Hi, our retail customers keep asking for a camera drone that travels in a day bag and gives steady holiday footage. I'd like us to build it: a foldable camera quadcopter, about 50,000 a year, with parts and assembly at no more than 110 dollars each. Folded, with its propellers on, it has to fit 200 x 120 x 75 mm, and it should weigh less than 500 g ready to fly. Our charger range fixes the battery at 11.4 V nominal. Plan on 62 W average and 0.41 hours in the air, so roughly 25 minutes. People must be able to swap the battery by hand, without tools.

It films in 4K onto a microSD card and sends live pictures to a phone over 5 GHz Wi-Fi. A level shot must stay level while the aircraft leans up to 30 degrees any way, and from the hover it must also look straight down. It should hold its place by itself, both low over the ground and high up, and the pilot should be able to tell at dusk which way it points. It flies outdoors in dry weather, in up to 40 °C. Once landed, the camera and the belly stay at least 10 mm off the ground. A clumsy landing on one leg, at three times the aircraft's weight, shouldn't break anything.

We're a plastics moulder with a hand assembly line. Moulds for the big housings have to open straight, without side slides, and we don't mill production parts from solid. Motors, cells, sensors and radio modules can be bought in.

---

**What the brief asks in numbers**

- Energy: 62 W x 0.41 h = 25.4 Wh.
- Weight: I budget 437 g, or 4.29 N, so each rotor carries 1.07 N in the hover.
- Hard landing: 3 x 4.29 = 13 N on one foot.

**Design decisions**

1. **Fold the arms in two layers.** The front arms are 86 mm from hinge to motor and the rear ones 96 mm. If all four lay at one height, they could not fold toward each other, because their hinges are only 55.5 mm apart. Folding them outward, forward and aft, would make the package about 260 mm long against 200. So the front arms sit on lugs at z 42 and the rear ones at z 22. The rear arms swing 126° forward first, then the front ones 126° rearward above them.

2. **Fold the blades too.** Each rotor is 153 mm across. Rigid propellers laid along the folded arms would stretch the package to about 280 mm. Each blade therefore swings on its own shoulder screw, 6.5 mm from the shaft, and its spin pulls it straight. Open, the front and rear discs clear each other by 17 mm.

3. **Split the body at the hinges.** An 11 mm gap between two lugs on one moulding needs a side slide, which the brief rules out. Instead, the middle frame carries the front arms' lower lugs and the rear arms' upper ones. The top shell and the belly cover bring the other halves. All three moulds open straight, and every arm is laid in place before its second lug closes over it.

4. **One spring both detents the hinge and steadies it.** A plain friction screw would slacken with wear, and a separate lock adds pieces and a step for the user.
   - A zinc post is both pin and fixed cam. An acetal cam, keyed in the arm, is pressed into its grooves by a 0.9 mm wire spring: 21.6 N/mm x 1.4 mm = 30 N.
   - On 45° flanks at a mean radius of 3.3 mm this holds about 100 N mm before friction. A rotor's reaction is 26 N mm at peak torque.
   - The grooves lie 5.5° past the stops, so the cam keeps pressing the arm against its stop.
   - The spring also holds a heel under the arm down with 30 N x 6.3 mm = 189 N mm. Hover thrust lifts with 1.07 N x 102 mm = 109 N mm at the rear arm, of which the arm's own weight takes back about 25.

5. **Moulded arms, not tubes.** Carbon tubes would need bonded ends, which costs hand work on 200,000 arms a year. A PA6-GF30 channel with 1.3 mm walls forms beam, motor cup and hinge barrel in one shot. It is open below for the wires, and a screwed cover closes it.

6. **Rotor drive.** Bought 1,500 rpm/V outrunners drive the blades directly.
   - The hover needs 0.012 N m at 8,000 rpm. The motors give 0.022 N m lasting and 0.026 peak, so thrust can rise about 2.2 times.
   - Shaft power is 4 x 0.012 x 838 rad/s = 40 W, which leaves 22 W for losses and electronics.
   - Each shaft runs in two 2 x 5 x 2.5 mm bearings. The open bell cools the windings, and dry-weather use allows that.

7. **A battery that slides out of the tail.** Three 2.4 Ah pouch cells give 11.4 V and 27.4 Wh. Stacked flat they take 32 x 88 x 21 mm, which, with the case and a wire duct on each side, sets the 46.6 mm body width. The case leaves 2.2 mm for swelling. Two moulded side latches release it by hand. Six blade contacts, three a pole at 10 A each, carry the 19 A peak.

8. **Three direct-drive axes for the camera.** Yaw, roll and pitch each have a hollow-shaft motor with Hall sensors, rated at 3 mN m. Geared servos would add backlash to the picture.
   - With 25 g allowed 12 mm ahead of the yaw axis, a 30° sideways lean asks 1.5 mN m.
   - The idler cap is zinc, so that its weight balances the pitch motor about the roll axis.
   - The gimbal stands on four silicone dampers tuned to about 55 Hz. The hovering rotors turn at 133 Hz, so about a fifth of their shake gets through.

9. **Sensors, radio and heat.**
   - An optical flow camera and a sonar look down for low hovering. A satellite receiver and a barometer serve higher up.
   - The compass sits on the nose deck, nearly 50 mm from the battery leads, which run as a pair so that their fields cancel.
   - The 5 GHz antennas hang in the hollow front legs.
   - The motor board lies on a finned heat sink in air that leaves through the tail. The 2.5 W video module has a second one, whose fins stand in a belly window. Both are the same sawn length of one extrusion, which saves a die.

10. **Lights for heading.** The front arms show red, the rear arms green, and the nose has a white bar. One lamp board serves all four arms.

**Cables**

- Each arm carries three motor wires and a lamp pair; the front ones add an antenna lead. They curl round the hinge into a duct beside the battery, where a loop takes up the 10 mm that folding frees.
- Gimbal leads are thin round bundles, which twist in the 3 mm hollow shafts. Their plugs go on after threading.

**Making the pieces**

- **Injection moulding:** ABS top shell and belly; PC-ABS frame, tray and battery case; PC lenses, light bar, gimbal plate, motor cap, power button and camera housing; PA6-GF30 arms, arm covers, legs and blades; acetal cams; TPE cable clips. Open-and-shut tools ask for draft on the deep walls.
- **Die casting:** zinc hinge posts and idler cap, aluminium roll fork. The castings are only drilled, reamed and tapped.
- **Stamping:** the yaw arm, in 1.2 mm aluminium, and the PET hinge shims.
- **Pressed silicone:** dampers and foot pads.
- **Cold heading:** blade screws.
- **Other processes:** hinge springs coiled and ground at the ends, heat sinks sawn from the extrusion, FR4 boards reflowed.
- **Bought:** motors, cells, camera, modules, connectors and small screws.

**Assembly and service**

1. Fit motor, leg, lamp and cover to each arm, then spring, cam and post.
2. Build the gimbal from the camera outward, and the tray with its boards.
3. Fit battery plug, downward sensors and flight board to the frame. Add the front arms, nose light, compass and gimbal.
4. With the frame on its back, plug in the flight board's leads, lay in the rear arms and close the belly.
5. Lower the tray, solder the arm and battery leads from above, and close the top shell.
6. Screw on the blades and slide in the battery.

Blades come off with a 1.5 mm hex key. Changing an arm means opening the body and unsoldering its wires.

**Check against the brief**

- **Folded size:** met as drawn, about 177 x 107 x 67 mm over blades, button and feet. The front legs do not fold, so the height stays the same as in flight. The larger battery and the longer legs must keep within the 23 mm of length and 8 mm of height that this leaves.
- **Mass under 500 g:** to be weighed. The budget is 437 g, but the finished pieces may come nearer 460 g, and cells for 30.5 Wh add about 135 g x 3.1 / 27.4 = 15 g, which makes 475 g.
- **0.41 h at 62 W:** probably missed. It needs 93% of the pack. If the hover takes 65 W and the pilot lands with an eighth left, the flight lasts 22 minutes. To be tested. The cells must grow to hold at least 65 W x 0.41 h / 0.875 = 30.5 Wh, or 2.7 Ah each. Their final size has to be worked out with the weight they add, against the 500 g limit and a larger case.
- **11.4 V, battery swap without tools:** met. Three cells in series give 3 x 3.8 V = 11.4 V, and two latches pressed by finger free the pack; their wear over many swaps is to be tested.
- **4K, microSD, 5 GHz Wi-Fi:** provided; picture and link to be tested.
- **Level shot at 30° lean:** met in range, with 35° of roll each way and 35° of upward pitch. A clear picture is missed at the full forward lean: the nose then begins about 5° above the middle of the view and hides its top. The camera must hang farther forward and lower until the nose is out of view, with the legs lengthened by at least as much as it drops. How far, and whether the front blades still show at the sides, has to be worked out from the lens's angle; it shifts the balance forward and loads the yaw motor more. Straight down is met with 20° to spare.
- **Holding its place, lights at dusk, 40 °C:** to be tested.
- **10 mm ground clearance:** met under the belly, with 13.5 mm, but not shown at the camera. There is 11 mm under the camera ring at 35° of roll. With the motors off the ring can drop to about 40°, which leaves about 10.3 mm. The 0.3 mm to spare must cover the sag of dampers and foot pads and the tolerances of legs and hinges. The legs must therefore grow by more than the camera drops; how much follows from adding these up.
- **One-leg landing:** to be tested. At 475 g the load is 14 N, which at a rear foot puts roughly 110 N on the edges of the hinge lugs. The strength of the lugs and of the belly screws beside them has to be calculated first.
- **Full throttle:** thrust then lifts with about 240 N mm, or 215 after the arm's own weight, against the spring's 189, so an arm can tip through its 0.2 mm hinge clearance. This stays open: the spring must press with more than 215 / 6.3 = 34 N, which makes folding a little stiffer. The model doesn't have that spring yet; to be tested for vibration.
- **110 dollars at 50,000 a year:** not costed; parts and hours of hand assembly must be priced before release. Moulded arms, cast gimbal parts, the shared heat sink and the shared lamp board serve it.
- **Straight-opening housing moulds, no milling:** met. The hinge gaps are shared out among three mouldings, the other openings lie along the draw or in an edge, and no piece is cut from solid.

**Short flights and a nose in the picture**

The model that follows still has the 2.4 Ah cells, the 30 N hinge springs and the camera in its old place. The changes to cells and camera hold up its release, since they alter the moulds for the battery case, the legs and perhaps the frame, and the die for the roll fork.

design.py (build123d, millimetres) builds the pieces and their assembly, and ends with product, the parts list, where each made piece names the folder of its shop programs. Its other words: bodies: what moves as one, the first standing still; joins: how the copies of a body hold; joints: a tree, each at 0 in the pose drawn; after: joints that move first; holds_by: the pair that keeps a setting, or hand, or load; stops: copies that meet at the end of a range; followers: pushed along until they touch; springs: their two ends; cables: drawn only; order: each copy with the way it comes from, and how far; show: about six seconds of the product at work; comes_out: pulls right out; limbs: a latch, tab or flap that bends as part of its piece; yearly: how many are made in a year; spec: the ratings, loads, sizes and flows of such a product; drives: what moves each axis; tools: tool points with their payload; balances: it walks, flies, swims or balances. Part 1 of 3:

FILE: design.py
"""Folding camera quadcopter. Nose toward -y, its left toward +x, origin on the floor amid the rotors."""

import functools
import math

from build123d import *


# ---------------------------------------------------------------- sizes
WALL, DRAFT, FINE_DRAFT = 1.2, 1.0, 0.5

# Body
BODY_HALF, NOSE_HALF = 23.3, 19
NOSE_Y, NOSE_BOW, SHOULDER_Y, TAIL_Y = -96.5, 1.6, -77, 76
NOSE_R, SHOULDER_R, TAIL_R = 3, 40, 6
BELLY_Z, FLOOR_Z, WAIST_Z, SEAM_Z = 13.5, 22, 37.5, 53
RIDGE = [(-99, 55.6), (-90, 58.7), (-78, 61.2), (-55, 62.9), (-10, 63.6), (40, 64), (79, 63.8)]
CROWN_R, CROWN_EDGE_R = 75, 2.5
FACET_AT, FACET_WAY, FACET_RISE = (18.4, -94, SEAM_Z + 0.2), -47, 49  # the facet over each corner of the nose: its foot, and the way it faces
CHIN = [(-100, 43.8), (-59, 40, 9), (-55, FLOOR_Z), (-44.8, BELLY_Z - 1)]
CHIN_R, BELLY_R, BELLY_WALL = 2.4, 3.5, 1.1
FLOOR_TOP, DECK_TOP, DECK_T, LEDGE_TOP = FLOOR_Z + 1.3, 46.8, 1.4, 52.2
BULKHEAD_Y, FLOOR_END_Y, LEDGE_Y = -44.5, 66, 68.5
FRAME_INSET, BAY_INSET = 1.5, 2.3
CATCH_X, DOOR_HALF, DOOR_TOP, LATCH_NOTCH_Y = 20.8, 18, 49.6, 71.8
GIMBAL_WINDOW = [(7.7, -85.7, 1), (7.7, -83, 1), (18, -83, 2), (18, -56, 2), (10, -56, 2), (10, -46.5, 2)]
GUIDE_X, RAIL_X, SILL_X, RAMP = 17.9, 12, 7, 22
DUCT_WALL, DUCT_SPLIT, DUCT_FRONT, DUCT_TIES = 1.3, 36.5, -34, (-18, 4)  # the wire duct on each side of the battery
TAB_YS = (-66, -8, 58)
CABLE_SLOT = (0, -39.5, 28, 5)  # x, y, length, width
VENT_W, VENT_PITCH, TAIL_VENTS, TAIL_VENT = 1.6, 3.6, 9, (2.4, 6)

# Screws for plastics, 1.7 x 4 to 1.7 x 6, and their places
PILOT_D, CLEAR_D, BOSS_D, WELL_D, PILOT_DEPTH = 1.35, 2.0, 3.6, 3.7, 4.6
NOSE_SCREW = (0, -88.6)
TAIL_SCREWS = [(x, 71.6) for x in (12, -12)]
WEB_X, WEB_OFFSET, WEB_SEAT_Z = 27, 10.4, 48.7
COLUMN_X, COLUMN_YS = 19.6, (-38.5, 43.5)
PLUG_SCREWS = [(x, -32) for x in (13, -13)]
M2_CLEAR, M2_WELL, M16_CLEAR = 2.3, 4.5, 1.8

# Arm hinges
HINGE_X, FRONT_HINGE_Y, REAR_HINGE_Y = 30.5, -31, 24.5
OPEN_ANGLE, FOLD = 39, 126
FRONT_FORK_Z, REAR_FORK_Z, FORK_GAP, LUG_T = 42, FLOOR_Z, 11, 4
LUG_X, LUG_STOP_SIDE, LUG_FREE_SIDE, LUG_SWEEP = 37.6, 13.5, 7.6, 3
FOLD_STOP = (8.4, 10.2)  # from and to, along the folded arm
SHIM_T, SHIM_SEAT, SHIM_D, SHIM_BORE = 0.75, 0.35, 12.6, 4.2
BARREL_R, BARREL_H = 6.5, 10.4
POST_D, POST_SEAT, POST_HEAD_D, POST_FLATS, POST_HEAD_H = 4, 3.1, 9.4, 8.4, 2.2
POST_BORE, FOOT_BORE, FOOT_FLATS, GATE_FLAT = 3.95, 3.9, 3.2, 0.3  # the post tapers to 3.8 in the arm and its lug
POST_HOLE, POST_THREAD, WAFER_HEAD, WAFER_L = 7, 6, (6, 0.8), 5  # M2
GROOVE_DEPTH, GROOVE_TIP, DETENT_LEAD = 1.1, 0.2, 5.5  # each groove lies this many degrees past its stop
CAM_D, CAM_H, CAM_ROOF, CAM_POCKET_D, CAM_RIDGE, CAM_TOP = 8.2, 4.2, 1.1, 6.4, 1.0, 10.2
KEY_W, KEY_R, SOCKET_FLOOR, CHAMBER_H, HUB_R = 1.6, 4.85, 4.1, 3, 3.1
HEEL_R, HEEL_W = 6.3, 2.2
SPRING_WIRE, SPRING_D, SPRING_COILS, SPRING_FREE = 0.9, 6.1, 2.2, 6.4  # 30 N as fitted; its ends are ground
SPRING_FITTED, ARM_LIFT = CAM_TOP - CAM_ROOF - SOCKET_FLOOR, SHIM_T - SHIM_SEAT

# Arms, from the hinge axis outward and from the root's underside upward; rows are x, bottom, top
ARM_WALL, CUP_FLARE, ROOT_STEP = 1.3, 1.5, (7.2, 15.5, 0.9)  # the front arm's top sinks from its root to a step: from, to, depth
FRONT_ARM = dict(length=86, half=6.25, edge=0.7, cup_z=-0.9, lamp_x=46, screws=(20, 61),
                 rows=[(0, 0, BARREL_H), (13, 0, BARREL_H), (17, 0.3, 10.7), (66, 1.3, 9.3), (75.5, -0.9, 7.4)])
REAR_ARM = dict(length=96, half=5.5, edge=1.5, cup_z=-10.7, lamp_x=50, screws=(22, 70),
                rows=[(0, 0, BARREL_H), (11, 0, BARREL_H), (15, -0.4, 9.4), (77, -9.8, -0.9), (85.5, -10.7, -2.2)])
CUP_R, CUP_H, CUP_BORE_R, CUP_SEAT, CUP_FLOOR = 11.3, 9.5, 10, 6.5, 1.3
COVER_T, COVER_START, COVER_WELL = 1.2, 10.2, 1.5
LENS_L, LENS_WEB, LAMP_Z, LAMP_WINDOW = 10, 1.0, 3.4, (7, 4)
LAMP_BOARD, LAMP_PADS_X = (7.8, 7.6, 0.8), -2.55

# Legs, which do not fold: the root lies under the cup; the front ones lean toward the tail, the rear feet outward
FLANGE_Z, FLANGE_T, FLANGE_R, FLANGE_WELL = 0.3, 2.8, 9.8, 1.2
LEG_ROOT, LEG_TIP, LEG_WALL = (7.4, 9.8), (5.2, 6.4), 1.1
LEG_ROOT_X, LEG_LEAN, LEG_LEAN_WAY, LEG_LENGTH = 5.3, 9, 135, 40.5
FOOT_ROOT_X, FOOT_LEAN, FOOT_LENGTH, PAD_T, PAD_STEM = 5.6, 8, 10.4, 1.4, 3

# Motors and blades
MOTOR_PCD, MOTOR_BASE_D, MOTOR_BASE_H, SHAFT_D = 12, 19.6, 3, 2
BELL_D, BELL_RIM_D, BELL_Z, BELL_CAP_Z, BELL_TOP = 21.4, 22, 3.5, 10.4, 12.2
STATOR_D, STATOR_Z, STATOR_H, TEETH, MAGNETS = 17.6, 4.8, 4.4, 9, 12
BEARING_D, BEARING_W, BEARING_ZS, TUBE_D = 5, 2.5, (1.2, 7.3), 7
PIVOT_R, PIVOT_Z, PIVOT_RELIEF, BLADE_HUB_D, BLADE_HUB_H, BLADE_PLAY = 6.5, 14.8, 0.8, 6.2, 4, 0.2
SHOULDER_D, SHOULDER_L, BLADE_THREAD_L, BLADE_HEAD_D, BLADE_HEAD_H, BLADE_SOCKET = 3, 3.2, 3.6, 4.4, 1.1, (1.5, 1.1)
BLADE_ROWS = [(1, 4.2, 0, 2.2, 0), (6, 5.2, 15, 1.8, 0.1), (13, 8.8, 25, 1.5, 0.2), (22, 12.2, 22, 1.35, 0.3), (32, 13.8, 18, 1.25, 0.3),
              (42, 13.2, 15, 1.15, 0), (52, 11.4, 13, 1.05, -0.4), (62, 8.6, 11, 1.0, -0.9), (70, 4.6, 10, 0.95, -1.7)]  # x, chord, pitch, thickness, sweep
BLADE_Z, BLADE_CONE, BLADE_CAMBER, BLADE_EDGE, BLADE_SWING = 1.6, 1.3, 0.035, 0.6, (-131, 129.5)
ROTOR_ANGLES = {"front left": 240, "front right": 121, "rear left": 128, "rear right": 51}

# Nose light
BAR_HALF, BAR_T, BAR_RIBS, BAR_PEG = 17.2, 1.5, 20, (15.9, -90.1)
NOSE_BOARD, NOSE_BOARD_Y = (31.4, 5, 0.8), -91.2

# Gimbal
YAW_Y, PITCH_Y, CAMERA_Z, CAMERA_TILT = -60, -72, 28.5, 18
CAMERA_R, CAMERA_HALF, CAMERA_WALL, CAMERA_END = 9.5, 11.3, 1.1, 8.8
HOOD, HOOD_Z, GLASS = (14, 11, 3.5), 11.5, (11.4, 8.4, 0.5)
CAMERA_SCREWS = [(4.7, -5.2), (-4.7, 5.2)]
FORK_IN, FORK_OUT, CAP_T, FORK_BORE = 11.6, 16.5, 1.1, 14.5
RING_FIT, RING_KEY, RING_GROOVE, SET_SCREW_X, SET_SCREW_L = 0.05, (1.8, 0.5), (3.4, 1.5), 14.9, 2
FORK_BAR_Y, FORK_BAR_T, FORK_BAR_H = -58.7, 2, 9
PANCAKE_D, PANCAKE_H, PANCAKE_BASE, PANCAKE_PCD, PANCAKE_BORE = FORK_BORE - RING_FIT, 7.2, 2.2, 9.4, 3
SPIGOT_D, SPIGOT_FLATS, SPIGOT_H = 5.6, 4.4, 1.3
IDLER, IDLER_X = (4, 7, 2.5), 10  # MR74 ball bearing
YAW_ARM_T, YAW_ARM_HALF, YAW_ARM_BACK, LEAD_HOLE = 1.2, 7.2, FORK_BAR_Y + PANCAKE_H - YAW_Y, 4
YAW_ARM_WINDOW, FORK_WINDOW = (6.2, 3.2), (3.7, 3)  # place and diameter
DAMPER_H, DAMPER_D, DAMPER_NECK, DAMPER_HEAD, DAMPER_WAIST = 4.5, 5.4, 3.4, 4.6, 2
DAMPER_CONE, DAMPER_TAIL = 1.5, (1.6, 3)
GIMBAL_DAMPERS = [(s * x, y) for x, y in ((11.5, -86.8), (15.5, -50.5)) for s in (1, -1)]
PLATE_Z = DECK_TOP + DAMPER_H
YAW_ARM_Z, FORK_REACH = PLATE_Z - PANCAKE_H, FORK_BAR_Y - PITCH_Y
GIMBAL_BOARD, GIMBAL_BOARD_Y, GIMBAL_BOARD_Z = (29, 27, 0.8), -67, 54.4
GIMBAL_BOARD_HOLES, GIMBAL_SOCKET, NOSE_SOCKET, MOTOR_SOCKET_YS = [(12, 0), (-12, 0)], (0, 11), (11.4, -8.6), (-11.3, -7.2)

PACK_HALF, PACK_WALL, PACK_FRONT, PACK_REAR = 17.6, 1.1, -26, 80.5
PACK_Z, PACK_SPLIT, PACK_TOP = FLOOR_TOP + 0.3, 39, 49
CELL, CELL_X, CELL_Y, TAB_X = (32, 88, 7), -0.2, 27, 7  # the three cells have 2.2 of room to swell
LATCH_ROOT_Y, LATCH_IN, LATCH_OUT, LATCH_Z, LATCH_PAD_X, LATCH_BEND = 54.5, 19, 20.7, 25, 24, 5.8
BARB_X, BARB_PLAY = 21.4, 0.35
TONGUE, DIRECTOR = (0.5, 0.5), (0.4, 0.3)  # width and height of the lid's tongue, and of the ridge on it that melts
SOCKET, BLADES, BLADE_PITCH = (20, 7, 7), 6, 2.8
SOCKET_EAR, SOCKET_EAR_Y = 1.5, PACK_WALL + 0.85  # each ear's reach and thickness, and its middle behind the socket's mouth
PLUS_X, MINUS_X = -1.5 * BLADE_PITCH, 1.5 * BLADE_PITCH  # three poles each
PACK_BOARD, PACK_BOARD_Y, PACK_PADS, PACK_TAPS = (31.6, 23, 1.0), 74.45, (12.6, -5.7), (13.2, 6.4)
PACK_BOARD_Z = PACK_Z + PACK_WALL + PACK_BOARD[1] / 2
BUTTON, BUTTON_Z, BUTTON_GAP, SWITCH_TRAVEL, SWITCH_H = (16, 5), PACK_SPLIT - 2.5, 0.15, 0.25, 2.5
BUTTON_FLANGE, BUTTON_NUB = 1.05, (2.4, 0.25)

# Boards and sensors
TRAY_Z, TRAY_HALF, TRAY_FRONT, TRAY_REAR = 50.6, 21.4, -42, 66
TRAY_TOP, BELLY_FLOOR = TRAY_Z + WALL, BELLY_Z + BELLY_WALL
SINK, SINK_SPAN, SINK_FINS, FIN_T, THERMAL_PAD = (31, 56, 3.4), 27, 8, 1.0, (20, 20, 0.7)
MOTOR_SINK_Y, VIDEO_SINK_Y = 30.7, 16
MOTOR_BOARD, MOTOR_BOARD_Y, MOTOR_BOARD_Z = (35, 72, 1.2), 28, TRAY_TOP + SINK[2] + THERMAL_PAD[2]
MOTOR_BOARD_HOLES = [(x, y) for x in (14.5, -14.5) for y in (33, -27.5)]
PHASE_PADS_X, PHASE_PADS_YS, PHASE_PITCH, LAMP_PADS_AHEAD = 15.4, (-14, 12), 3.7, 8
BATTERY_PADS, BATTERY_PAD_PITCH, LINK_BACK = (12.6, -33), 4.2, 5.2
VIDEO, VIDEO_STRIP, VIDEO_Y, VIDEO_SOCKETS = (22, 22, 1.7), 4, 20, {"left": 0.8, "camera": -3.8, "right": -8.4}
FLIGHT_BOARD, FLIGHT_BOARD_Y, FLIGHT_BOARD_Z = (41, 80, 1.0), 10, BELLY_Z + SINK[2] + THERMAL_PAD[2] + VIDEO[2]
FLIGHT_BOARD_HOLES = [(x, y) for x in (16, -16) for y in (37, -37)]
FLIGHT_SOCKETS = {"gimbal": (-9, -26.8), "sensors": (9.5, -26.8), "compass": (14.6, -31.2), "sonar": (-7.5, 37.6), "flow": (7.5, 37.6)}
CARD_Y, CARD_SLOT = -4.5, (13, 4.9)  # for a microSD card, 11 x 15 x 1
SENSOR_BOARD, SENSOR_BOARD_Y, SENSOR_RIM, SENSOR_DAMPER_H, SENSOR_WAIST = (26, 26, WALL), -28.5, 10.7, 3.2, 1.0
SENSOR_BOARD_HOLES, SENSOR_BOARD_Z = [(x, y) for x in (10, -10) for y in (10, -10)], TRAY_TOP + SENSOR_DAMPER_H
GNSS, FOAM = (16, 16, 4.7), (5.4, 4.4, 2.5)
COMPASS, COMPASS_AT = (2, 8, 5.5), (-19.2, -77)
SONAR_AT, SONAR_D, SONAR_H, FLOW_AT, FLOW_SIDE, FLOW_H, SENSOR_SEAT = (7.5, 58.5), 10, 6.2, (-7.5, 58.5), 9, 4.7, 3

# Cables
WIRE_D, PAIR_D, COAX_D, POWER_D, RIBBON_D, FLEX_D, STRAP_T = 0.9, 0.7, 0.8, 2, 0.5, 0.2, 0.2
MOTOR_LEAD_D, VIDEO_LEAD_D, SENSOR_LEAD_D = 0.9, 1.2, 0.7
LANE_Y, DOWN_Y, ANTENNA, POWER_WINDOW, SENSOR_WINDOW = 2.25, -42.8, (2.8, 24), (15.6, -30.5), (-15.6, SENSOR_BOARD_Y)
CLIP, CLIP_X, CLIP_SLOT = (3, 7.8, 5.6), 29, (0.85, 3.5)
PINCH_X, PINCH_YS = TRAY_HALF - 0.5, (0, 41.4)  # the tray's edge grips the arms' wires against the frame


# ---------------------------------------------------------------- sketches and features
def tan(degrees):
    return math.tan(math.radians(degrees))


def polar(r, degrees, about=(0, 0)):
    return about[0] + r * math.cos(math.radians(degrees)), about[1] + r * math.sin(math.radians(degrees))


def both(points):
    """The points, and their mirror images in x."""
    return [(s * x, *rest) for x, *rest in points for s in (1, -1)]


def outline(corners):
    """A polygon; a third number rounds that corner."""
    with BuildSketch() as sketch:
        with BuildLine():
            Polyline([c[:2] for c in corners], close=True)
        make_face()
        for x, y, *radius in corners:
            if radius:
                fillet(sketch.vertices().sort_by_distance((x, y, 0))[0], radius[0])
    return sketch.sketch


def symmetric(half):
    """An outline from its half on the +x side."""
    return outline(half + [(-x, *rest) for x, *rest in half[::-1] if x])


def oblong(width, length, radius=0, at=(0, 0), angle=0):
    with BuildSketch() as sketch:
        with Locations(at):
            RectangleRounded(width, length, radius, rotation=angle) if radius else Rectangle(width, length, rotation=angle)
    return sketch.sketch


def span(width, x, y0, y1):
    """A strip along the body."""
    return oblong(width, y1 - y0, at=(x, (y0 + y1) / 2))


def flatted(d, flats, at=(0, 0), angle=0):
    """A circle with two flats, which lie along x before it is turned."""
    with BuildSketch() as sketch:
        with Locations(at):
            Circle(d / 2)
            Rectangle(2 * d, flats, rotation=angle, mode=Mode.INTERSECT)
    return sketch.sketch


def rise(sketch, z0, z1, angle=DRAFT, mode=Mode.ADD):
    """Extrudes a plan sketch from z0 to z1, narrowing by the draft angle on the way."""
    way = (0, 0, math.copysign(1, z1 - z0))
    with BuildPart() as feature:
        extrude(Pos(0, 0, z0) * sketch, abs(z1 - z0), dir=way)
        if angle:
            draft(feature.faces().filter_by(Axis.Z, reverse=True), Plane((0, 0, z0), z_dir=way), angle)
    add(feature.part, mode=mode)


def pegs(places, d, z0, z1, angle=FINE_DRAFT, mode=Mode.ADD):
    """Round bosses or holes, d across at z0, narrowing by the draft angle toward z1."""
    height, turn = abs(z1 - z0), (0 if z1 > z0 else 180, 0, 0)
    with Locations([(x, y, (z0 + z1) / 2) for x, y in places]):
        if angle:
            Cone(d / 2, d / 2 - height * tan(angle), height, rotation=turn, mode=mode)
        else:
            Cylinder(d / 2, height, mode=mode)


def holes(places, d, z0, z1, angle=0):
    pegs(places, d, z0, z1, angle, Mode.SUBTRACT)


def across(sketch, half=60, mode=Mode.ADD):
    """Extrudes a side view (y, z) across the body."""
    return extrude(Plane.YZ * sketch, half, both=True, mode=mode)


def turned(profile, mode=Mode.ADD):
    """Revolves a profile (r, z) about z."""
    return revolve(Plane.XZ * outline(profile), Axis.Z, mode=mode)


def board(size, places=(), radius=1.5, d=CLEAR_D):
    with BuildPart() as part:
        rise(oblong(*size[:2], radius), 0, size[2], 0)
        if places:
            holes(places, d, 0, size[2])
    return part.part


# ---------------------------------------------------------------- body
@functools.cache
def body_plan(inset=0):
    corner_y = NOSE_Y + NOSE_BOW
    side = [(NOSE_HALF, corner_y), (BODY_HALF, SHOULDER_Y), (BODY_HALF, TAIL_Y)]
    with BuildSketch() as plan:
        with BuildLine():
            Polyline(side + [(-x, y) for x, y in side[::-1]])
            ThreePointArc((-NOSE_HALF, corner_y), (0, NOSE_Y), (NOSE_HALF, corner_y))
        make_face()
        for (x, y), radius in zip(side, (NOSE_R, SHOULDER_R, TAIL_R)):
            fillet([plan.vertices().sort_by_distance((s * x, y, 0))[0] for s in (1, -1)], radius)
        if inset:
            offset(amount=-inset)
    return plan.sketch


@functools.cache
def canopy(inset=0):
    """The upper body under its crown, from the waist up; with an inset, the room inside."""
    ridge, reach = Edge.make_spline([Vector(0, y, z - inset) for y, z in RIDGE]), BODY_HALF + 3
    sag = CROWN_R - math.sqrt(CROWN_R**2 - reach**2)
    with BuildPart() as part:
        for k in range(19):
            top = ridge @ (k / 18)
            with BuildSketch(Plane.XZ.offset(-top.Y)):
                with BuildLine():
                    ThreePointArc((-reach, top.Z - sag), (0, top.Z), (reach, top.Z - sag))
                    Polyline((reach, top.Z - sag), (reach, FLOOR_Z), (-reach, FLOOR_Z), (-reach, top.Z - sag))
                make_face()
        loft()
        rise(body_plan(inset), WAIST_Z, 70, mode=Mode.INTERSECT)
        fillet(part.faces().sort_by(Axis.Z)[-1].edges(), CROWN_EDGE_R - inset)
        for side in (1, -1):
            (x, y), (run, up) = polar(1, FACET_WAY), polar(1, FACET_RISE)
            split(bisect_by=Plane((side * FACET_AT[0], *FACET_AT[1:]), z_dir=(side * x * run, y * run, up)).offset(-inset), keep=Keep.BOTTOM)
    return part.part


def hinge(front, side=1):
    """The place of an arm's hinge and the arm's heading when open; side 1 is the left."""
    heading = -OPEN_ANGLE if front else OPEN_ANGLE
    return (side * HINGE_X, FRONT_HINGE_Y if front else REAR_HINGE_Y), heading if side > 0 else 180 - heading


def post_angle(front, side):
    """The post's flats point to the middle of the arm's swing."""
    return hinge(front, side)[1] + side * FOLD / 2 * (1 if front else -1)


def beside_arm(front, along, off, folded=False):
    """A point beside the left arm, on the side that meets its stop."""
    (at, heading), way = hinge(front), 1 if front else -1
    return polar(off, heading + way * (FOLD + 90 if folded else -90), polar(along, heading + way * FOLD * folded, at))


def lug_plan(front, side):
    (_, y), way = hinge(front)[0], -1 if front else 1
    stop_r, free_r = (3.5, 7) if front else (9, 6)
    corners = [(BODY_HALF - 2, y + way * (LUG_STOP_SIDE + LUG_SWEEP)), (LUG_X, y + way * LUG_STOP_SIDE, stop_r),
               (LUG_X, y - way * LUG_FREE_SIDE, free_r), (BODY_HALF - 2, y - way * (LUG_FREE_SIDE + LUG_SWEEP))]
    return outline([(side * x, *rest) for x, *rest in corners])


def upper_lug(front, side):
    z = (FRONT_FORK_Z if front else REAR_FORK_Z) + FORK_GAP
    with BuildPart() as part:
        rise(lug_plan(front, side), z, z + LUG_T, 4)
        fillet([e for e in part.edges().group_by(Axis.Z)[-1] if abs(e.center().X) > BODY_HALF + 1], 0.7 if front else 1.2)
    return part.part


def web_screws(front):
    return both([(WEB_X, FRONT_HINGE_Y - WEB_OFFSET if front else REAR_HINGE_Y + WEB_OFFSET)])


def upper_lug_pockets(front, z):
    """Keyed pockets for the heads of the hinge posts, each with a lead-in."""
    for side in (1, -1):
        at, angle = hinge(front, side)[0], post_angle(front, side)
        rise(flatted(POST_HEAD_D + 0.15, POST_FLATS + 0.1, at, angle), z, z + POST_HEAD_H + 0.1, mode=Mode.SUBTRACT)
        rise(flatted(POST_HEAD_D + 0.75, POST_FLATS + 0.7, at, angle), z, z + 0.4, 45, Mode.SUBTRACT)


def lug_coring(front, z, way, mode=Mode.SUBTRACT):
    """Pockets in a lug's hidden face, which keep its wall even."""
    y, stop_side = hinge(front)[0][1], -1 if front else 1
    for side in (1, -1):
        rise(oblong(5.4, 5, 1.2, (side * (LUG_X - 4.6), y + stop_side * 8.7)), z, z + way * (LUG_T - 1.5), 2, mode)


def rear_wire_notches(mode):
    for side in (1, -1):
        rise(oblong(5.6, 10.8, at=(side * (GUIDE_X + 3.7), REAR_HINGE_Y - 2.3)), FLOOR_Z - 1, FLOOR_Z + 5, 3, mode)


def intake_slots(mode):
    for k in range(-3, 4):
        rise(oblong(VENT_W + 0.4, 2.8, at=(k * VENT_PITCH, BULKHEAD_Y + 0.6)), FLOOR_Z + 0.5, FLOOR_Z - 3, 3, mode)


def tail_vents(mode):
    """Outlets for the air that comes in through the gimbal's window and passes the motor board and its heat sink."""
    for k in range(TAIL_VENTS):
        rise(oblong(TAIL_VENT[0], 3.6, at=((k - (TAIL_VENTS - 1) / 2) * VENT_PITCH, TAIL_Y - 0.6)), SEAM_Z, SEAM_Z + TAIL_VENT[1], 3, mode)


def card_notch(mode):
    rise(oblong(4, CARD_SLOT[0], at=(BODY_HALF - 1, CARD_Y)), FLOOR_Z, FLOOR_Z - CARD_SLOT[1], 3, mode)


def lower_lug_seats(front, z):
    """Keyed holes that the feet of the hinge posts pass through, with a recess for the shim above and one for the screw's head below."""
    places = both([hinge(front)[0]])
    holes(places, SHIM_D + 0.2, z, z - SHIM_SEAT)
    holes(places, FOOT_BORE + 0.6, z - SHIM_SEAT, z - SHIM_SEAT - 0.7, 45)
    for side in (1, -1):
        rise(flatted(FOOT_BORE, FOOT_FLATS + 0.1, hinge(front, side)[0], post_angle(front, side)), z, z - LUG_T, FINE_DRAFT, Mode.SUBTRACT)
    holes(places, WAFER_HEAD[0] + 0.4, z - LUG_T, z - POST_SEAT, DRAFT)


def sink_seat(y, floor, z):
    """Two ribs from a floor up to the flanges of a heat sink whose fins end at z."""
    for at in both([(SINK_SPAN / 2 + 0.2 + WALL / 2, y)]):
        rise(oblong(WALL, SINK[1], at=at), floor, z + SINK[2] - FIN_T)


def make_top_shell():
    with BuildPart() as part:
        add(canopy())
        for side in (1, -1):
            add(upper_lug(True, side))
        add(canopy(WALL), mode=Mode.SUBTRACT)
        split(bisect_by=Plane.XY.offset(SEAM_Z))
        tail_vents(Mode.SUBTRACT)
        with BuildPart():  # screw bosses and locating tabs
            pegs([NOSE_SCREW], BOSS_D + 0.3, 66, DECK_TOP)
            pegs(TAIL_SCREWS, BOSS_D + 0.3, 66, LEDGE_TOP)
            for x, y in both([(BODY_HALF - 2, y) for y in TAB_YS]):
                rise(oblong(2.4, 1.4, at=(x, y)), 66, SEAM_Z, FINE_DRAFT)
                rise(oblong(1.2, 1.1, at=(x - math.copysign(0.3, x), y)), SEAM_Z, SEAM_Z - 1.6)
            for at in both([(8, NOSE_BOARD_Y - NOSE_BOARD[2] / 2)]):  # keep the nose board down
                rise(oblong(1.3, 2.4, at=at), 66, DECK_TOP + NOSE_BOARD[1] + 0.2, FINE_DRAFT)
            add(canopy(WALL / 2), mode=Mode.INTERSECT)
        pegs(web_screws(True), BOSS_D + 0.3, SEAM_Z, WEB_SEAT_Z)
        for places, z in (([NOSE_SCREW], DECK_TOP), (TAIL_SCREWS, LEDGE_TOP), (web_screws(True), WEB_SEAT_Z)):
            holes(places, PILOT_D, z, z + PILOT_DEPTH + 1)
        upper_lug_pockets(True, SEAM_Z)
        lug_coring(True, SEAM_Z, 1)
    return part.part


def under_chin(lift=0):
    """Side view of all that lies ahead of and under the chin."""
    with BuildSketch() as sketch:
        add(outline(CHIN + [(-110, BELLY_Z - 1), (-110, CHIN[0][1])]))
        if lift:
            offset(amount=lift, kind=Kind.INTERSECTION)
    return sketch.sketch


def gimbal_bay():
    """The room under the nose deck, open to below."""
    top, low = DECK_TOP - DECK_T, BELLY_Z - 2
    with BuildPart() as part:
        rise(body_plan(BAY_INSET - 0.3), low, top, FINE_DRAFT)
        across(outline([(BULKHEAD_Y + 0.2, low), (BULKHEAD_Y - 0.4, top), (-110, top), (-110, low)]), mode=Mode.INTERSECT)
    return part.part


def tail_slope(z):
    """The sloping step in the side walls that the battery latches catch on: its y at a height."""
    return FLOOR_END_Y + (LEDGE_Y - FLOOR_END_Y) * (z - FLOOR_TOP) / (LEDGE_TOP - FLOOR_TOP)


def ramp(y, z):
    """Side view of what is cut away for a ramp that rises forward from (y, z), and lifts the battery onto its rails."""
    return outline([(y, z), (y, z + 2), (y - 2 / tan(RAMP), z + 2)])


def flight_board_holes():
    return [(x, FLIGHT_BOARD_Y + y) for x, y in FLIGHT_BOARD_HOLES]


def make_middle_frame():
    front_lug_z, rear_lug_z = FRONT_FORK_Z - LUG_T, REAR_FORK_Z + FORK_GAP
    with BuildPart() as part:
        rise(body_plan(), WAIST_Z, SEAM_Z)
        rise(body_plan(), WAIST_Z, FLOOR_Z)
        across(under_chin(), mode=Mode.SUBTRACT)
        chin = [e for e in part.edges(Select.LAST) if e.center().Z > FLOOR_Z + 0.1 and (e.center().Y < NOSE_Y + 3 or abs(e.center().X) > 10)
                and abs(e.center().Z - WAIST_Z) > 0.01 and (Plane.YZ * under_chin()).distance_to((0, e.center().Y, e.center().Z)) < 0.3]
        fillet(chin, CHIN_R)
        for side in (1, -1):
            flip = lambda points: outline([(side * x, *rest) for x, *rest in points])
            wall = BODY_HALF - 1
            # front hinge: lower lug, the web that stops the open arm, the shoulder that stops the folded one
            rise(lug_plan(True, side), front_lug_z, FRONT_FORK_Z)
            half, web_y = FRONT_ARM["half"], FRONT_HINGE_Y - LUG_STOP_SIDE
            rise(flip([(wall, web_y - 2.4), (31.4, web_y - 0.6, 1), beside_arm(True, 8, half), beside_arm(True, 2.6, half), (wall, FRONT_HINGE_Y - 5.8)]), FRONT_FORK_Z, SEAM_Z)
            shoulder = [beside_arm(True, s, half, True) for s in FOLD_STOP]
            rise(flip(shoulder + [(wall, y) for _, y in shoulder[::-1]]), FRONT_FORK_Z, FRONT_FORK_Z + 6)
            # rear hinge: upper lug, with its web and shoulder hanging from it
            add(upper_lug(False, side))
            half = REAR_ARM["half"] - 0.18
            rise(flip([beside_arm(False, 4.4, half), beside_arm(False, 8.5, half), beside_arm(False, 8.5, half + 1.8), (WEB_X + 1, REAR_HINGE_Y + WEB_OFFSET + 0.9),
                       (wall, REAR_HINGE_Y + WEB_OFFSET + 0.9), (wall, REAR_HINGE_Y + WEB_OFFSET - 0.9), (WEB_X + 0.5, REAR_HINGE_Y + WEB_OFFSET - 0.9)]), rear_lug_z, FLOOR_Z)
            shoulder = [beside_arm(False, s, half, True) for s in FOLD_STOP]
            rise(flip(shoulder + [(wall, y) for _, y in shoulder[::-1]]), rear_lug_z, FLOOR_Z + 2)
        pegs(web_screws(False), BOSS_D + 0.4, rear_lug_z, FLOOR_Z)
        # the rooms: nose deck, battery bay and tail ledge from above, gimbal bay and battery door from below
        with BuildPart(mode=Mode.SUBTRACT):
            rise(body_plan(FRAME_INSET), SEAM_Z + 1, FLOOR_TOP, FINE_DRAFT)
            across(outline([(-110, 60), (-110, DECK_TOP), (BULKHEAD_Y + 0.9, DECK_TOP), (BULKHEAD_Y + 1.3, FLOOR_TOP), (FLOOR_END_Y, FLOOR_TOP),
                            (LEDGE_Y, LEDGE_TOP), (90, LEDGE_TOP), (90, 60)]), mode=Mode.INTERSECT)
        add(gimbal_bay(), mode=Mode.SUBTRACT)
        low, under_ledge = FLOOR_Z - 1, LEDGE_TOP - WALL
        with BuildPart(mode=Mode.SUBTRACT):
            rise(oblong(2 * CATCH_X + 0.3, 30, at=(0, TAIL_Y - 17.3)), low, under_ledge, FINE_DRAFT)
            across(outline([(tail_slope(low), low), (tail_slope(under_ledge), under_ledge), (90, under_ledge), (90, low)]), mode=Mode.INTERSECT)
        rise(oblong(2 * DOOR_HALF + 0.5, 12, at=(0, TAIL_Y)), low, DOOR_TOP, FINE_DRAFT, Mode.SUBTRACT)
        rise(oblong(60, 12, at=(0, LATCH_NOTCH_Y + 5.7)), low, PACK_SPLIT + 0.4, mode=Mode.SUBTRACT)
        rise(symmetric(GIMBAL_WINDOW), DECK_TOP - WALL - 0.5, DECK_TOP, 0, Mode.SUBTRACT)
        rise(oblong(2 * BAR_HALF + 0.5, 8, at=(0, NOSE_Y)), SEAM_Z + 1, DECK_TOP, mode=Mode.SUBTRACT)
        # battery rails and stops; the wire ducts' walls, which guide the battery; columns for the tray; bosses for the plug
        for side in (1, -1):
            rise(span(1.2, side * RAIL_X, PACK_FRONT + 3, FLOOR_END_Y - 1), FLOOR_TOP, PACK_Z, 10)
            rise(oblong(1.4, 6, at=(side * PLUG_SCREWS[0][0], PACK_FRONT - 2.88)), FLOOR_TOP, FLOOR_TOP + 6, FINE_DRAFT)
            rise(span(DUCT_WALL, side * (GUIDE_X + DUCT_WALL / 2), PACK_FRONT - 1, COLUMN_YS[1]), FLOOR_TOP, DUCT_SPLIT, FINE_DRAFT)
            for y in DUCT_TIES:
                rise(oblong(3.8, WALL, at=(side * (GUIDE_X + 2.5), y)), FLOOR_TOP, DUCT_SPLIT - 4, FINE_DRAFT)
            for y in COLUMN_YS:
                rise(oblong(2.6, 2.2, at=(side * (COLUMN_X + 1.3), y)), FLOOR_TOP, TRAY_Z, FINE_DRAFT)
        columns = both([(COLUMN_X, y) for y in COLUMN_YS])
        pegs(columns, BOSS_D + 0.3, FLOOR_TOP, TRAY_Z)
        holes(columns, PILOT_D, TRAY_Z, TRAY_Z - PILOT_DEPTH)
        holes(columns[:2] + web_screws(False), PILOT_D, FLOOR_Z, FLOOR_Z + PILOT_DEPTH + 1)
        plug_z = PACK_SPLIT - SOCKET[2]
        pegs(PLUG_SCREWS, BOSS_D + 0.2, FLOOR_TOP, plug_z)
        holes(PLUG_SCREWS, PILOT_D, plug_z, plug_z - PILOT_DEPTH)
        across(ramp(FLOOR_END_Y + 0.2, FLOOR_Z + 0.9), GUIDE_X, Mode.SUBTRACT)
        # under the floor, bosses for the flight board and seats for the two downward sensors; on the deck, a seat for the compass
        board_top, sonar_top, flow_top = FLIGHT_BOARD_Z + FLIGHT_BOARD[2], BELLY_FLOOR + SONAR_H, BELLY_FLOOR + FLOW_H
        pegs(flight_board_holes(), BOSS_D + 0.2, FLOOR_Z, board_top)
        holes(flight_board_holes(), PILOT_D, board_top, FLOOR_TOP)
        pegs([SONAR_AT], SONAR_D + 3, FLOOR_Z, sonar_top - SENSOR_SEAT)
        holes([SONAR_AT], SONAR_D + 0.25, sonar_top - SENSOR_SEAT, sonar_top, FINE_DRAFT)
        holes([SONAR_AT], SONAR_D - 1.2, sonar_top, FLOOR_Z, FINE_DRAFT)
        rise(oblong(FLOW_SIDE + 3, FLOW_SIDE + 3, 1, FLOW_AT), FLOOR_Z, flow_top - SENSOR_SEAT, FINE_DRAFT)
        rise(oblong(FLOW_SIDE + 0.25, FLOW_SIDE + 0.25, at=FLOW_AT), flow_top - SENSOR_SEAT, flow_top, FINE_DRAFT, Mode.SUBTRACT)
        rise(oblong(FLOW_SIDE - 1, FLOW_SIDE - 1, 1, FLOW_AT), flow_top, FLOOR_Z, FINE_DRAFT, Mode.SUBTRACT)
        for way in (1, -1):
            rise(oblong(COMPASS[0], WALL, at=(COMPASS_AT[0], COMPASS_AT[1] + way * (COMPASS[1] / 2 + 0.7))), DECK_TOP, DECK_TOP + 2)
        # hinge seats, screw holes, damper holes and cable ways
        lower_lug_seats(True, FRONT_FORK_Z)
        upper_lug_pockets(False, rear_lug_z)
        holes(web_screws(True), BOSS_D + 0.7, SEAM_Z, WEB_SEAT_Z, DRAFT)
        holes(web_screws(True), CLEAR_D, WEB_SEAT_Z, WEB_SEAT_Z - WALL)
        holes(web_screws(True), WELL_D + 0.2, front_lug_z, WEB_SEAT_Z - WALL, FINE_DRAFT)
        holes([NOSE_SCREW], CLEAR_D, DECK_TOP, DECK_TOP - DECK_T)
        holes(both([BAR_PEG]), 1.6, DECK_TOP, DECK_TOP - DECK_T)
        holes(GIMBAL_DAMPERS, DAMPER_NECK, DECK_TOP, DECK_TOP - WALL)
        holes(GIMBAL_DAMPERS, DAMPER_HEAD + 0.3, DECK_TOP - DECK_T, DECK_TOP - WALL)
        holes(TAIL_SCREWS, CLEAR_D, LEDGE_TOP, under_ledge)
        rise(oblong(*CABLE_SLOT[2:], 2, CABLE_SLOT[:2]), FLOOR_TOP, FLOOR_Z, 0, Mode.SUBTRACT)
        for side in (1, -1):
            rise(span(3.2, side * (BODY_HALF - 0.8), FRONT_HINGE_Y - 3, FRONT_HINGE_Y + 8.6), SEAM_Z + 1, FRONT_FORK_Z, 2, Mode.SUBTRACT)
        rear_wire_notches(Mode.SUBTRACT)
    return part.part


def belly_tub(inset=0):
    """The belly's outer body; with an inset, the room inside."""
    with BuildPart() as part:
        rise(body_plan(0.25 + inset) & oblong(60, 150, at=(0, 10)), FLOOR_Z, BELLY_Z + inset, 2)
        fillet([e for e in part.edges().group_by(Axis.Z)[0] if e.center().Y > -60], BELLY_R - inset)
    return part.part


def belly_room(inset):
    with BuildPart() as part:
        add(belly_tub(inset))
        split(bisect_by=Plane((0, BULKHEAD_Y + 0.2 + inset, BELLY_Z), z_dir=(0, 1, tan(DRAFT))))
    return part.part


def make_belly_cover():
    floor, wells = BELLY_FLOOR, both([(COLUMN_X, COLUMN_YS[0])])
    with BuildPart() as part:
        add(belly_tub())
        across(under_chin(), mode=Mode.SUBTRACT)
        add(gimbal_bay(), mode=Mode.SUBTRACT)
        for side in (1, -1):
            rise(lug_plan(False, side), FLOOR_Z, FLOOR_Z - LUG_T, 2)
        add(belly_room(BELLY_WALL), mode=Mode.SUBTRACT)
        with BuildPart():
            pegs(wells, WELL_D + 2.2, BELLY_Z, FLOOR_Z)
            for x, y in wells:
                rise(oblong(3, 3.4, at=(x + math.copysign(2, x), y)), BELLY_Z, FLOOR_Z, FINE_DRAFT)
            add(belly_tub(BELLY_WALL / 2), mode=Mode.INTERSECT)
        with BuildPart():  # two ribs lead the battery from the sill up to its rails
            for x in (SILL_X, -SILL_X):
                rise(span(WALL, x, FLOOR_END_Y + 0.6, TAIL_Y), BELLY_Z, PACK_Z - 0.1, FINE_DRAFT)
            with BuildPart(mode=Mode.INTERSECT):
                add(belly_tub(BELLY_WALL / 2))
                rise(body_plan(0.25 + BELLY_WALL / 2), FLOOR_Z, PACK_Z)
            across(ramp(TAIL_Y - 0.7, FLOOR_Z), mode=Mode.SUBTRACT)
        for places, mouth in ((wells, BELLY_Z), (web_screws(False), FLOOR_Z - LUG_T)):
            holes(places, WELL_D, mouth, FLOOR_Z - WALL, FINE_DRAFT)
            holes(places, CLEAR_D, FLOOR_Z, FLOOR_Z - WALL)
        holes(TAIL_SCREWS, WELL_D, BELLY_Z + 3, BELLY_Z)  # lets a driver reach the top shell's tail screws
        lower_lug_seats(False, FLOOR_Z)
        lug_coring(False, FLOOR_Z, -1)
        # openings for the two downward sensors and the memory card
        holes([SONAR_AT], SONAR_D - 1.6, BELLY_Z, floor)
        holes([FLOW_AT], 5.5, BELLY_Z, floor)
        card_notch(Mode.SUBTRACT)
        # the video module's heat sink shows its fins to the open air through a window
        sink_seat(VIDEO_SINK_Y, floor, BELLY_Z)
        for way in (1, -1):
            rise(oblong(SINK_SPAN + 2 * WALL + 0.4, WALL, at=(0, VIDEO_SINK_Y + way * (SINK[1] / 2 + 0.2 + WALL / 2))), floor, BELLY_Z + SINK[2] - 0.3)
        rise(oblong(SINK_SPAN + 0.4, SINK[1] + 0.4, at=(0, VIDEO_SINK_Y)), BELLY_Z, floor, 0, Mode.SUBTRACT)
        # air comes in at the front wall and leaves at the tail
        for k in range(2):
            rise(oblong(2 * SILL_X - 4, VENT_W, 0.7, (0, FLOOR_END_Y + k * VENT_PITCH)), BELLY_Z, floor, 0, Mode.SUBTRACT)
        intake_slots(Mode.SUBTRACT)
    return part.part


def motor_board_holes():
    return [(x, MOTOR_BOARD_Y + y) for x, y in MOTOR_BOARD_HOLES]


def sensor_dampers():
    return [(x, SENSOR_BOARD_Y + y) for x, y in SENSOR_BOARD_HOLES]


def make_board_tray():
    """The roof of the battery bay, which carries the motor board on its heat sink and the sensor board; its skirts shut the wire ducts."""
    top, columns = TRAY_TOP, both([(COLUMN_X, y) for y in COLUMN_YS])
    with BuildPart() as part:
        rise(oblong(2 * TRAY_HALF, TRAY_REAR - TRAY_FRONT, 2, (0, (TRAY_FRONT + TRAY_REAR) / 2)), TRAY_Z, top)
        for side in (1, -1):
            rise(span(2, side * (PINCH_X + 1), *PINCH_YS), TRAY_Z, top, 0, Mode.SUBTRACT)
            for y in TAB_YS[1:]:
                rise(oblong(2.6, 2, at=(side * TRAY_HALF, y)), TRAY_Z, top, 0, Mode.SUBTRACT)
            rise(span(DUCT_WALL, side * (GUIDE_X + DUCT_WALL / 2), DUCT_FRONT, COLUMN_YS[1] - 2.2), TRAY_Z, DUCT_SPLIT + 0.3, FINE_DRAFT)
            rise(span(1.1, side * RAIL_X, -10, TRAY_REAR - 4), TRAY_Z, PACK_TOP + DIRECTOR[1] + 0.25, 3)
        rise(oblong(14, 20, 3, (0, SENSOR_BOARD_Y)), TRAY_Z, top, 0, Mode.SUBTRACT)
        sink_seat(MOTOR_SINK_Y, top, top)
        pegs(motor_board_holes(), BOSS_D + 0.2, top, MOTOR_BOARD_Z)
        holes(motor_board_holes(), PILOT_D, MOTOR_BOARD_Z, MOTOR_BOARD_Z - PILOT_DEPTH + 0.2)
        holes(columns, CLEAR_D, TRAY_Z, top)
        for x, y in both([(COLUMN_X + 1.5, y) for y in COLUMN_YS]):
            rise(oblong(3, CLEAR_D - 0.2, at=(x, y)), TRAY_Z, top, 0, Mode.SUBTRACT)
        holes(sensor_dampers(), DAMPER_NECK, TRAY_Z, top)
        rise(oblong(2 * POWER_D + 0.5, 9, 1, POWER_WINDOW), TRAY_Z, top, 0, Mode.SUBTRACT)
        rise(oblong(3.6, 12, 1, SENSOR_WINDOW), TRAY_Z, top, 0, Mode.SUBTRACT)
    return part.part


def nose_arc(x):
    return NOSE_Y + 0.2 + NOSE_BOW * (x / NOSE_HALF) ** 2


def make_light_bar():
    """The ribbed diffuser; its two arms hold the lamp board."""
    low, high = DECK_TOP, SEAM_Z - 0.05
    middle, pitch = (low + high) / 2, 2 * (BAR_HALF - 0.3) / BAR_RIBS
    with BuildPart() as part:
        with BuildSketch(Plane.XY.offset(low)):
            with BuildLine():
                for back in (0.3, 0.3 + BAR_T):
                    ThreePointArc([(x, nose_arc(x) + back) for x in (-BAR_HALF, 0, BAR_HALF)])
                for x in (BAR_HALF, -BAR_HALF):
                    Line((x, nose_arc(x) + 0.3), (x, nose_arc(x) + 0.3 + BAR_T))
            make_face()
            with Locations(both([(BAR_HALF - 1.25, BAR_PEG[1] - 1.4)])):
                Rectangle(2.5, 5)
            with Locations((0, NOSE_BOARD_Y - NOSE_BOARD[2] / 2)):
                Rectangle(NOSE_BOARD[0] + 0.2, NOSE_BOARD[2] + 0.2, mode=Mode.SUBTRACT)
        extrude(amount=high - low)
        with BuildPart(mode=Mode.PRIVATE) as rib:
            with BuildSketch(Plane.XZ):
                with BuildLine():
                    ThreePointArc((0.85, -2.9), (1.35, 0), (0.85, 2.9))
                    Polyline((0.85, 2.9), (0, 2.9), (0, -2.9), (0.85, -2.9))
                make_face()
            revolve(axis=Axis.Z)
            Box(pitch - 0.06, 2, 6, align=(Align.CENTER, Align.MAX, Align.CENTER), mode=Mode.INTERSECT)
        for x in ((k - (BAR_RIBS - 1) / 2) * pitch for k in range(BAR_RIBS)):
            with Locations((x, nose_arc(x) + 1.05, middle)):
                add(rib.part)
        pegs(both([BAR_PEG]), 1.45, low, low - WALL, 3)
    return part.part


# ---------------------------------------------------------------- arms
def arm_bottom(arm, x):
    """Height and slope (degrees) of an arm's lower edge."""
    rows = arm["rows"] + [(arm["length"] + CUP_R + 30, arm["cup_z"], 0)]
    a, b = next(((a, b) for a, b in zip(rows, rows[1:]) if x <= b[0]))
    slope = (b[1] - a[1]) / (b[0] - a[0])
    return a[1] + slope * (x - a[0]), math.degrees(math.atan(slope))


def on_lower_edge(arm, x, lift=0):
    z, slope = arm_bottom(arm, x)
    return Pos(x, 0, z + lift) * Rot(0, -slope, 0)


def lamp_place(arm):
    return on_lower_edge(arm, arm["lamp_x"])


def beam(arm, inset=0, start=0):
    """The arm's beam, lofted through its rows; with an inset, the wire channel, open to below."""
    rows = arm["rows"]
    rows = [(start, *rows[0][1:]), *rows[1:], (arm["length"] - (7.5 if inset else 6), *rows[-1][1:])]
    with BuildPart() as part:
        for k, (x, low, high) in enumerate(rows):
            half = arm["half"] - inset + (CUP_FLARE if k >= len(rows) - 2 and not inset else 0)
            low, high, edge = low - bool(inset), high - inset, max(arm["edge"] - 0.6 * inset, 0.3)
            narrow = half - (high - low) * tan(DRAFT)
            with BuildSketch(Plane.YZ.offset(x)):
                Polygon((-half, low), (half, low), (narrow, high - edge), (narrow - edge, high), (edge - narrow, high), (-narrow, high - edge), align=None)
        loft(ruled=True)
        if arm is FRONT_ARM:
            (x0, x1, depth), top = ROOT_STEP, BARREL_H - inset
            extrude(Plane.XZ * outline([(x0, top), (x1 + inset, top - depth), (x1 + inset + 0.8, top + 2), (x0, top + 2)]), BARREL_R + 1, both=True, mode=Mode.SUBTRACT)
    return part.part


def motor_holes(about=(0, 0)):
    return [polar(MOTOR_PCD / 2, a, about) for a in (0, 120, 240)]


def cover_seat(arm, x):
    return arm_bottom(arm, x)[0] + COVER_WELL + COVER_T + 0.3


def lens_notch(mode):
    with Locations(lamp_place(FRONT_ARM)):
        Box(LENS_L + 0.2, 16, 2 * (COVER_T + LENS_WEB + 0.05), mode=mode)


def wire_chamber(arm):
    """The way round the hub, open toward the body through the whole swing."""
    with BuildSketch() as sketch:
        Circle(BARREL_R - 1.1)
        add(outline([(0, 0), polar(9, 78), (-9, 9), (-9, -9), polar(9, -78)]))
        with Locations((5, 0)):
            Rectangle(10, 2 * (arm["half"] - ARM_WALL) - 0.2)
    return sketch.sketch

def arm_body(arm):
    motor, cup_z = (arm["length"], 0), arm["cup_z"]
    seat, inner, lamp_z = cup_z + CUP_SEAT, arm["half"] - ARM_WALL, arm_bottom(arm, arm["lamp_x"])[0]
    with BuildPart() as part:
        add(beam(arm))
        pegs([(0, 0)], 2 * BARREL_R, 0, BARREL_H, DRAFT)
        pegs([motor], 2 * CUP_R, cup_z, cup_z + CUP_H, DRAFT)
        # wire channel and motor cup
        with BuildPart(mode=Mode.SUBTRACT):
            add(beam(arm, ARM_WALL, BARREL_R + 0.3))
            holes([motor], 2 * CUP_R - 0.3, seat - CUP_FLOOR, cup_z + CUP_H + 2)
        holes([motor], 2 * CUP_BORE_R, cup_z + CUP_H, seat, DRAFT)
        holes([motor], 2 * CUP_BORE_R, cup_z, seat - CUP_FLOOR, DRAFT)
        pegs(motor_holes(motor), 4.6, seat - CUP_FLOOR, cup_z + FLANGE_Z + FLANGE_T, DRAFT)
        for a in (0, 60, -60, 143, -143):  # seats for the rim of the leg's flange
            rise(oblong(2.4, 1.1, at=polar(CUP_BORE_R - 0.8, a, motor), angle=a), seat - CUP_FLOOR, cup_z + FLANGE_Z + FLANGE_T)
        holes(motor_holes(motor), M2_CLEAR, seat, cup_z)
        holes([motor], 5, seat, seat - CUP_FLOOR)
        rise(oblong(4.2, 4.4, 1, (motor[0] - 7.4, 0)), seat, seat - CUP_FLOOR, 0, Mode.SUBTRACT)
        # hinge: keyed socket for the cam from above, wire chamber round the hub from below
        holes([(0, 0)], CAM_D + 0.3, BARREL_H, SOCKET_FLOOR, FINE_DRAFT)
        rise(oblong(2 * KEY_R + 1.1, KEY_W + 0.15), BARREL_H, SOCKET_FLOOR + 0.6, FINE_DRAFT, Mode.SUBTRACT)
        rise(wire_chamber(arm), 0, CHAMBER_H, 0, Mode.SUBTRACT)
        pegs([(0, 0)], 2 * HUB_R, CHAMBER_H, 0)
        # the heel that the arm's thrust bears on; the spring holds it down with 190 N mm, against 85 when hovering
        rise(oblong(HEEL_R - HUB_R + 1, HEEL_W, at=((1 - HEEL_R - HUB_R) / 2, 0)), CHAMBER_H, 0, FINE_DRAFT)
        holes([(0, 0)], POST_BORE, SOCKET_FLOOR, 0)
        # bosses for the cover, ribs for the lamp board
        with BuildPart():
            for x in arm["screws"]:
                pegs([(x, 0)], BOSS_D, arm_bottom(arm, x)[0] + 12, cover_seat(arm, x))
            with BuildPart():
                for x, y in both([(2.4, inner), (2.4, -inner)]):
                    rise(oblong(1.1, 2 * inner - LAMP_BOARD[1] + 2.2, at=(arm["lamp_x"] + x, y)), lamp_z + 12, lamp_z, FINE_DRAFT)
                split(bisect_by=Plane(lamp_place(arm)).offset(LAMP_Z + LAMP_BOARD[2]))
            add(beam(arm, ARM_WALL / 2, BARREL_R), mode=Mode.INTERSECT)
        for x in arm["screws"]:
            holes([(x, 0)], PILOT_D, cover_seat(arm, x), cover_seat(arm, x) + PILOT_DEPTH - 0.3)
        if arm is FRONT_ARM:
            lens_notch(Mode.SUBTRACT)
    return part.part


def make_front_arm():
    return arm_body(FRONT_ARM)


def make_rear_arm():
    return arm_body(REAR_ARM)


def arm_cover(arm):
    """The strip that shuts the wire channel, with wells for its screws and a window for the lamp."""
    half, lamp_z = arm["half"] - ARM_WALL - 0.17, arm_bottom(arm, arm["lamp_x"])[0]
    line = [(COVER_START, 0), *(row[:2] for row in arm["rows"][1:])]
    with BuildPart() as part:
        with BuildSketch(Plane.XZ):
            add(outline(line + [(x, z + COVER_T) for x, z in line[::-1]]))
        extrude(amount=half, both=True)
        for x in arm["screws"]:
            z, seat = arm_bottom(arm, x)[0], cover_seat(arm, x)
            pegs([(x, 0)], WELL_D + 1.9, z + COVER_T / 2, seat, 3)
            holes([(x, 0)], WELL_D, z - 1, seat - COVER_T, DRAFT)
            holes([(x, 0)], CLEAR_D, seat, z)
        rise(oblong(LAMP_WINDOW[0] + 0.5, LAMP_WINDOW[1] + 0.2, at=(arm["lamp_x"], 0)), lamp_z - 1, lamp_z + 3, 0, Mode.SUBTRACT)
    return part.part


def make_front_arm_cover():
    return arm_cover(FRONT_ARM)


def make_rear_arm_cover():
    return arm_cover(REAR_ARM)


def make_cable_clip():
    """Stands on the cover and grips the wires before they reach the hinge."""
    with BuildPart() as part:
        rise(oblong(*CLIP[:2], 0.5), 0, CLIP[2])
        for y in (LANE_Y, -LANE_Y):
            rise(oblong(CLIP[0] + 1, CLIP_SLOT[0], at=(0, y)), CLIP[2], CLIP[2] - CLIP_SLOT[1], FINE_DRAFT, Mode.SUBTRACT)
    return part.part


def lens(arm):
    """Lies on the cover and fills its window; the front one also shows through both side walls."""
    inner, top = arm["half"] - ARM_WALL, COVER_T + LENS_WEB
    with BuildPart() as part:
        rise(oblong(LENS_L, 2 * (arm["half"] if arm is FRONT_ARM else inner - 0.2)), COVER_T, top, 0)
        rise(oblong(*LAMP_WINDOW, 0.5), COVER_T, 0, 2)
        for side in (1, -1):
            rise(oblong(1.7, 5.4, at=(side * (LENS_L / 2 - 0.85), 0)), top, LAMP_Z, 0)
            rise(oblong(1.05, 5.4, at=(side * (LENS_L - 1.05) / 2, 0)), LAMP_Z, LAMP_Z + LAMP_BOARD[2], 0)
            if arm is FRONT_ARM:
                rise(oblong(5, 1.05, at=(0, side * (LAMP_BOARD[1] / 2 + 0.55))), top, LAMP_Z + LAMP_BOARD[2] - 0.1, 0)
                rise(oblong(LENS_L, ARM_WALL, at=(0, side * (inner + ARM_WALL / 2))), COVER_T, 0, 0)
    return part.part


def make_front_lens():
    return lens(FRONT_ARM)


def make_rear_lens():
    return lens(REAR_ARM)


def leg_tilt(front, side=1):
    """From a leg's own frame (z along it, origin in the middle of its root) to the underside of its flange."""
    x, lean, way = (LEG_ROOT_X, LEG_LEAN, side * LEG_LEAN_WAY) if front else (FOOT_ROOT_X, FOOT_LEAN, 0)
    return Pos(x, 0, 0) * Location((0, 0, 0), (*polar(1, way - 90), 0), lean)


def leg_tube(front, inset=0, past=0):
    length = LEG_LENGTH if front else FOOT_LENGTH
    with BuildPart() as part:
        for z in (FLANGE_T + 2, -length - past):
            size = [a + (b - a) * -z / length - 2 * inset for a, b in zip(LEG_ROOT, LEG_TIP)]
            with BuildSketch(Plane.XY.offset(z)):
                RectangleRounded(*size, 2.5 - inset)
        loft()
    return part.part


def leg(front):
    """A tapered tube on a flange; the front ones hold an antenna."""
    flange = leg_tilt(front).inverse()
    with BuildPart() as part:
        add(leg_tube(front))
        split(bisect_by=Plane(flange), keep=Keep.BOTTOM)
        with Locations(flange):
            Cone(FLANGE_R - 0.5, FLANGE_R, FLANGE_T, align=(Align.CENTER, Align.CENTER, Align.MIN))
        add(leg_tube(front, LEG_WALL, 0.5), mode=Mode.SUBTRACT)
        with Locations([(flange * Pos(x, y, (FLANGE_T + FLANGE_WELL) / 2)).position for x, y in motor_holes()[1:]]):
            Cylinder(M2_CLEAR / 2 + 0.1, 2 * FLANGE_T, mode=Mode.SUBTRACT)
        with BuildPart(mode=Mode.SUBTRACT):  # wells for the screws' heads
            with Locations([(flange * Pos(x, y, FLANGE_WELL / 2)).position for x, y in motor_holes()[1:]]):
                Cylinder(M2_WELL / 2, FLANGE_T)
            split(bisect_by=Plane(flange).offset(FLANGE_WELL), keep=Keep.BOTTOM)
    return part.part


def make_left_leg():
    return leg(True)


def make_right_leg():
    with BuildPart() as part:
        add(mirror(leg(True), Plane.XZ, mode=Mode.PRIVATE))
    return part.part


def make_rear_foot():
    return leg(False)


def make_foot_pad():
    """Its stem swells again behind the leg's narrow mouth."""
    with BuildPart() as part:
        rise(oblong(*LEG_TIP, 2.5), 0, -PAD_T, 6)
        fillet(part.edges().group_by(Axis.Z)[0], 0.6)
        rise(oblong(*(size - 2 * LEG_WALL + 0.6 for size in LEG_TIP), 1.7), 0, PAD_STEM, 0)
    return part.part


# ---------------------------------------------------------------- hinge insert
def vee(depth, tip, length):
    """A ridge of 90 degrees along x, from z = 0 up to its flat tip."""
    return extrude(Plane.YZ * outline([(-depth - tip / 2, 0), (depth + tip / 2, 0), (tip / 2, depth), (-tip / 2, depth)]), length / 2, both=True, mode=Mode.PRIVATE)


def detent_grooves(mode):
    for way in (1, -1):
        add(vee(GROOVE_DEPTH, GROOVE_TIP, POST_HEAD_D + 2), rotation=(0, 0, way * (FOLD / 2 + DETENT_LEAD)), mode=mode)


def post_casting():
    """Pin and fixed cam in one, with flats on head and foot; z = 0 is the face that the two detent grooves are in."""
    foot = -FORK_GAP - POST_SEAT
    with BuildPart() as part:
        rise(flatted(POST_HEAD_D, POST_FLATS), 0, POST_HEAD_H, 2)
        chamfer(part.edges().group_by(Axis.Z)[-1], 0.3)
        rise(oblong(2, POST_FLATS, at=(POST_HEAD_D / 2 - GATE_FLAT + 1, 0)), 0, POST_HEAD_H, -2, Mode.SUBTRACT)  # keeps the gate's scar off the pocket
        detent_grooves(Mode.SUBTRACT)
        pegs([(0, 0)], POST_D, GROOVE_DEPTH + 0.1, foot)
        for way in (1, -1):
            rise(oblong(POST_D + 2, 2, at=(0, way * (FOOT_FLATS / 2 + 1))), -FORK_GAP, foot, -FINE_DRAFT, Mode.SUBTRACT)
        chamfer(part.edges().group_by(Axis.Z)[0], 0.2)
    return part.part


def make_hinge_post():
    with BuildPart() as part:
        add(post_casting())
        holes([(0, 0)], 2, -FORK_GAP - POST_SEAT, -FORK_GAP - POST_SEAT + POST_THREAD)  # M2
        holes([(0, 0)], 1.6, -FORK_GAP - POST_SEAT, -FORK_GAP - POST_SEAT + POST_HOLE)
    return part.part
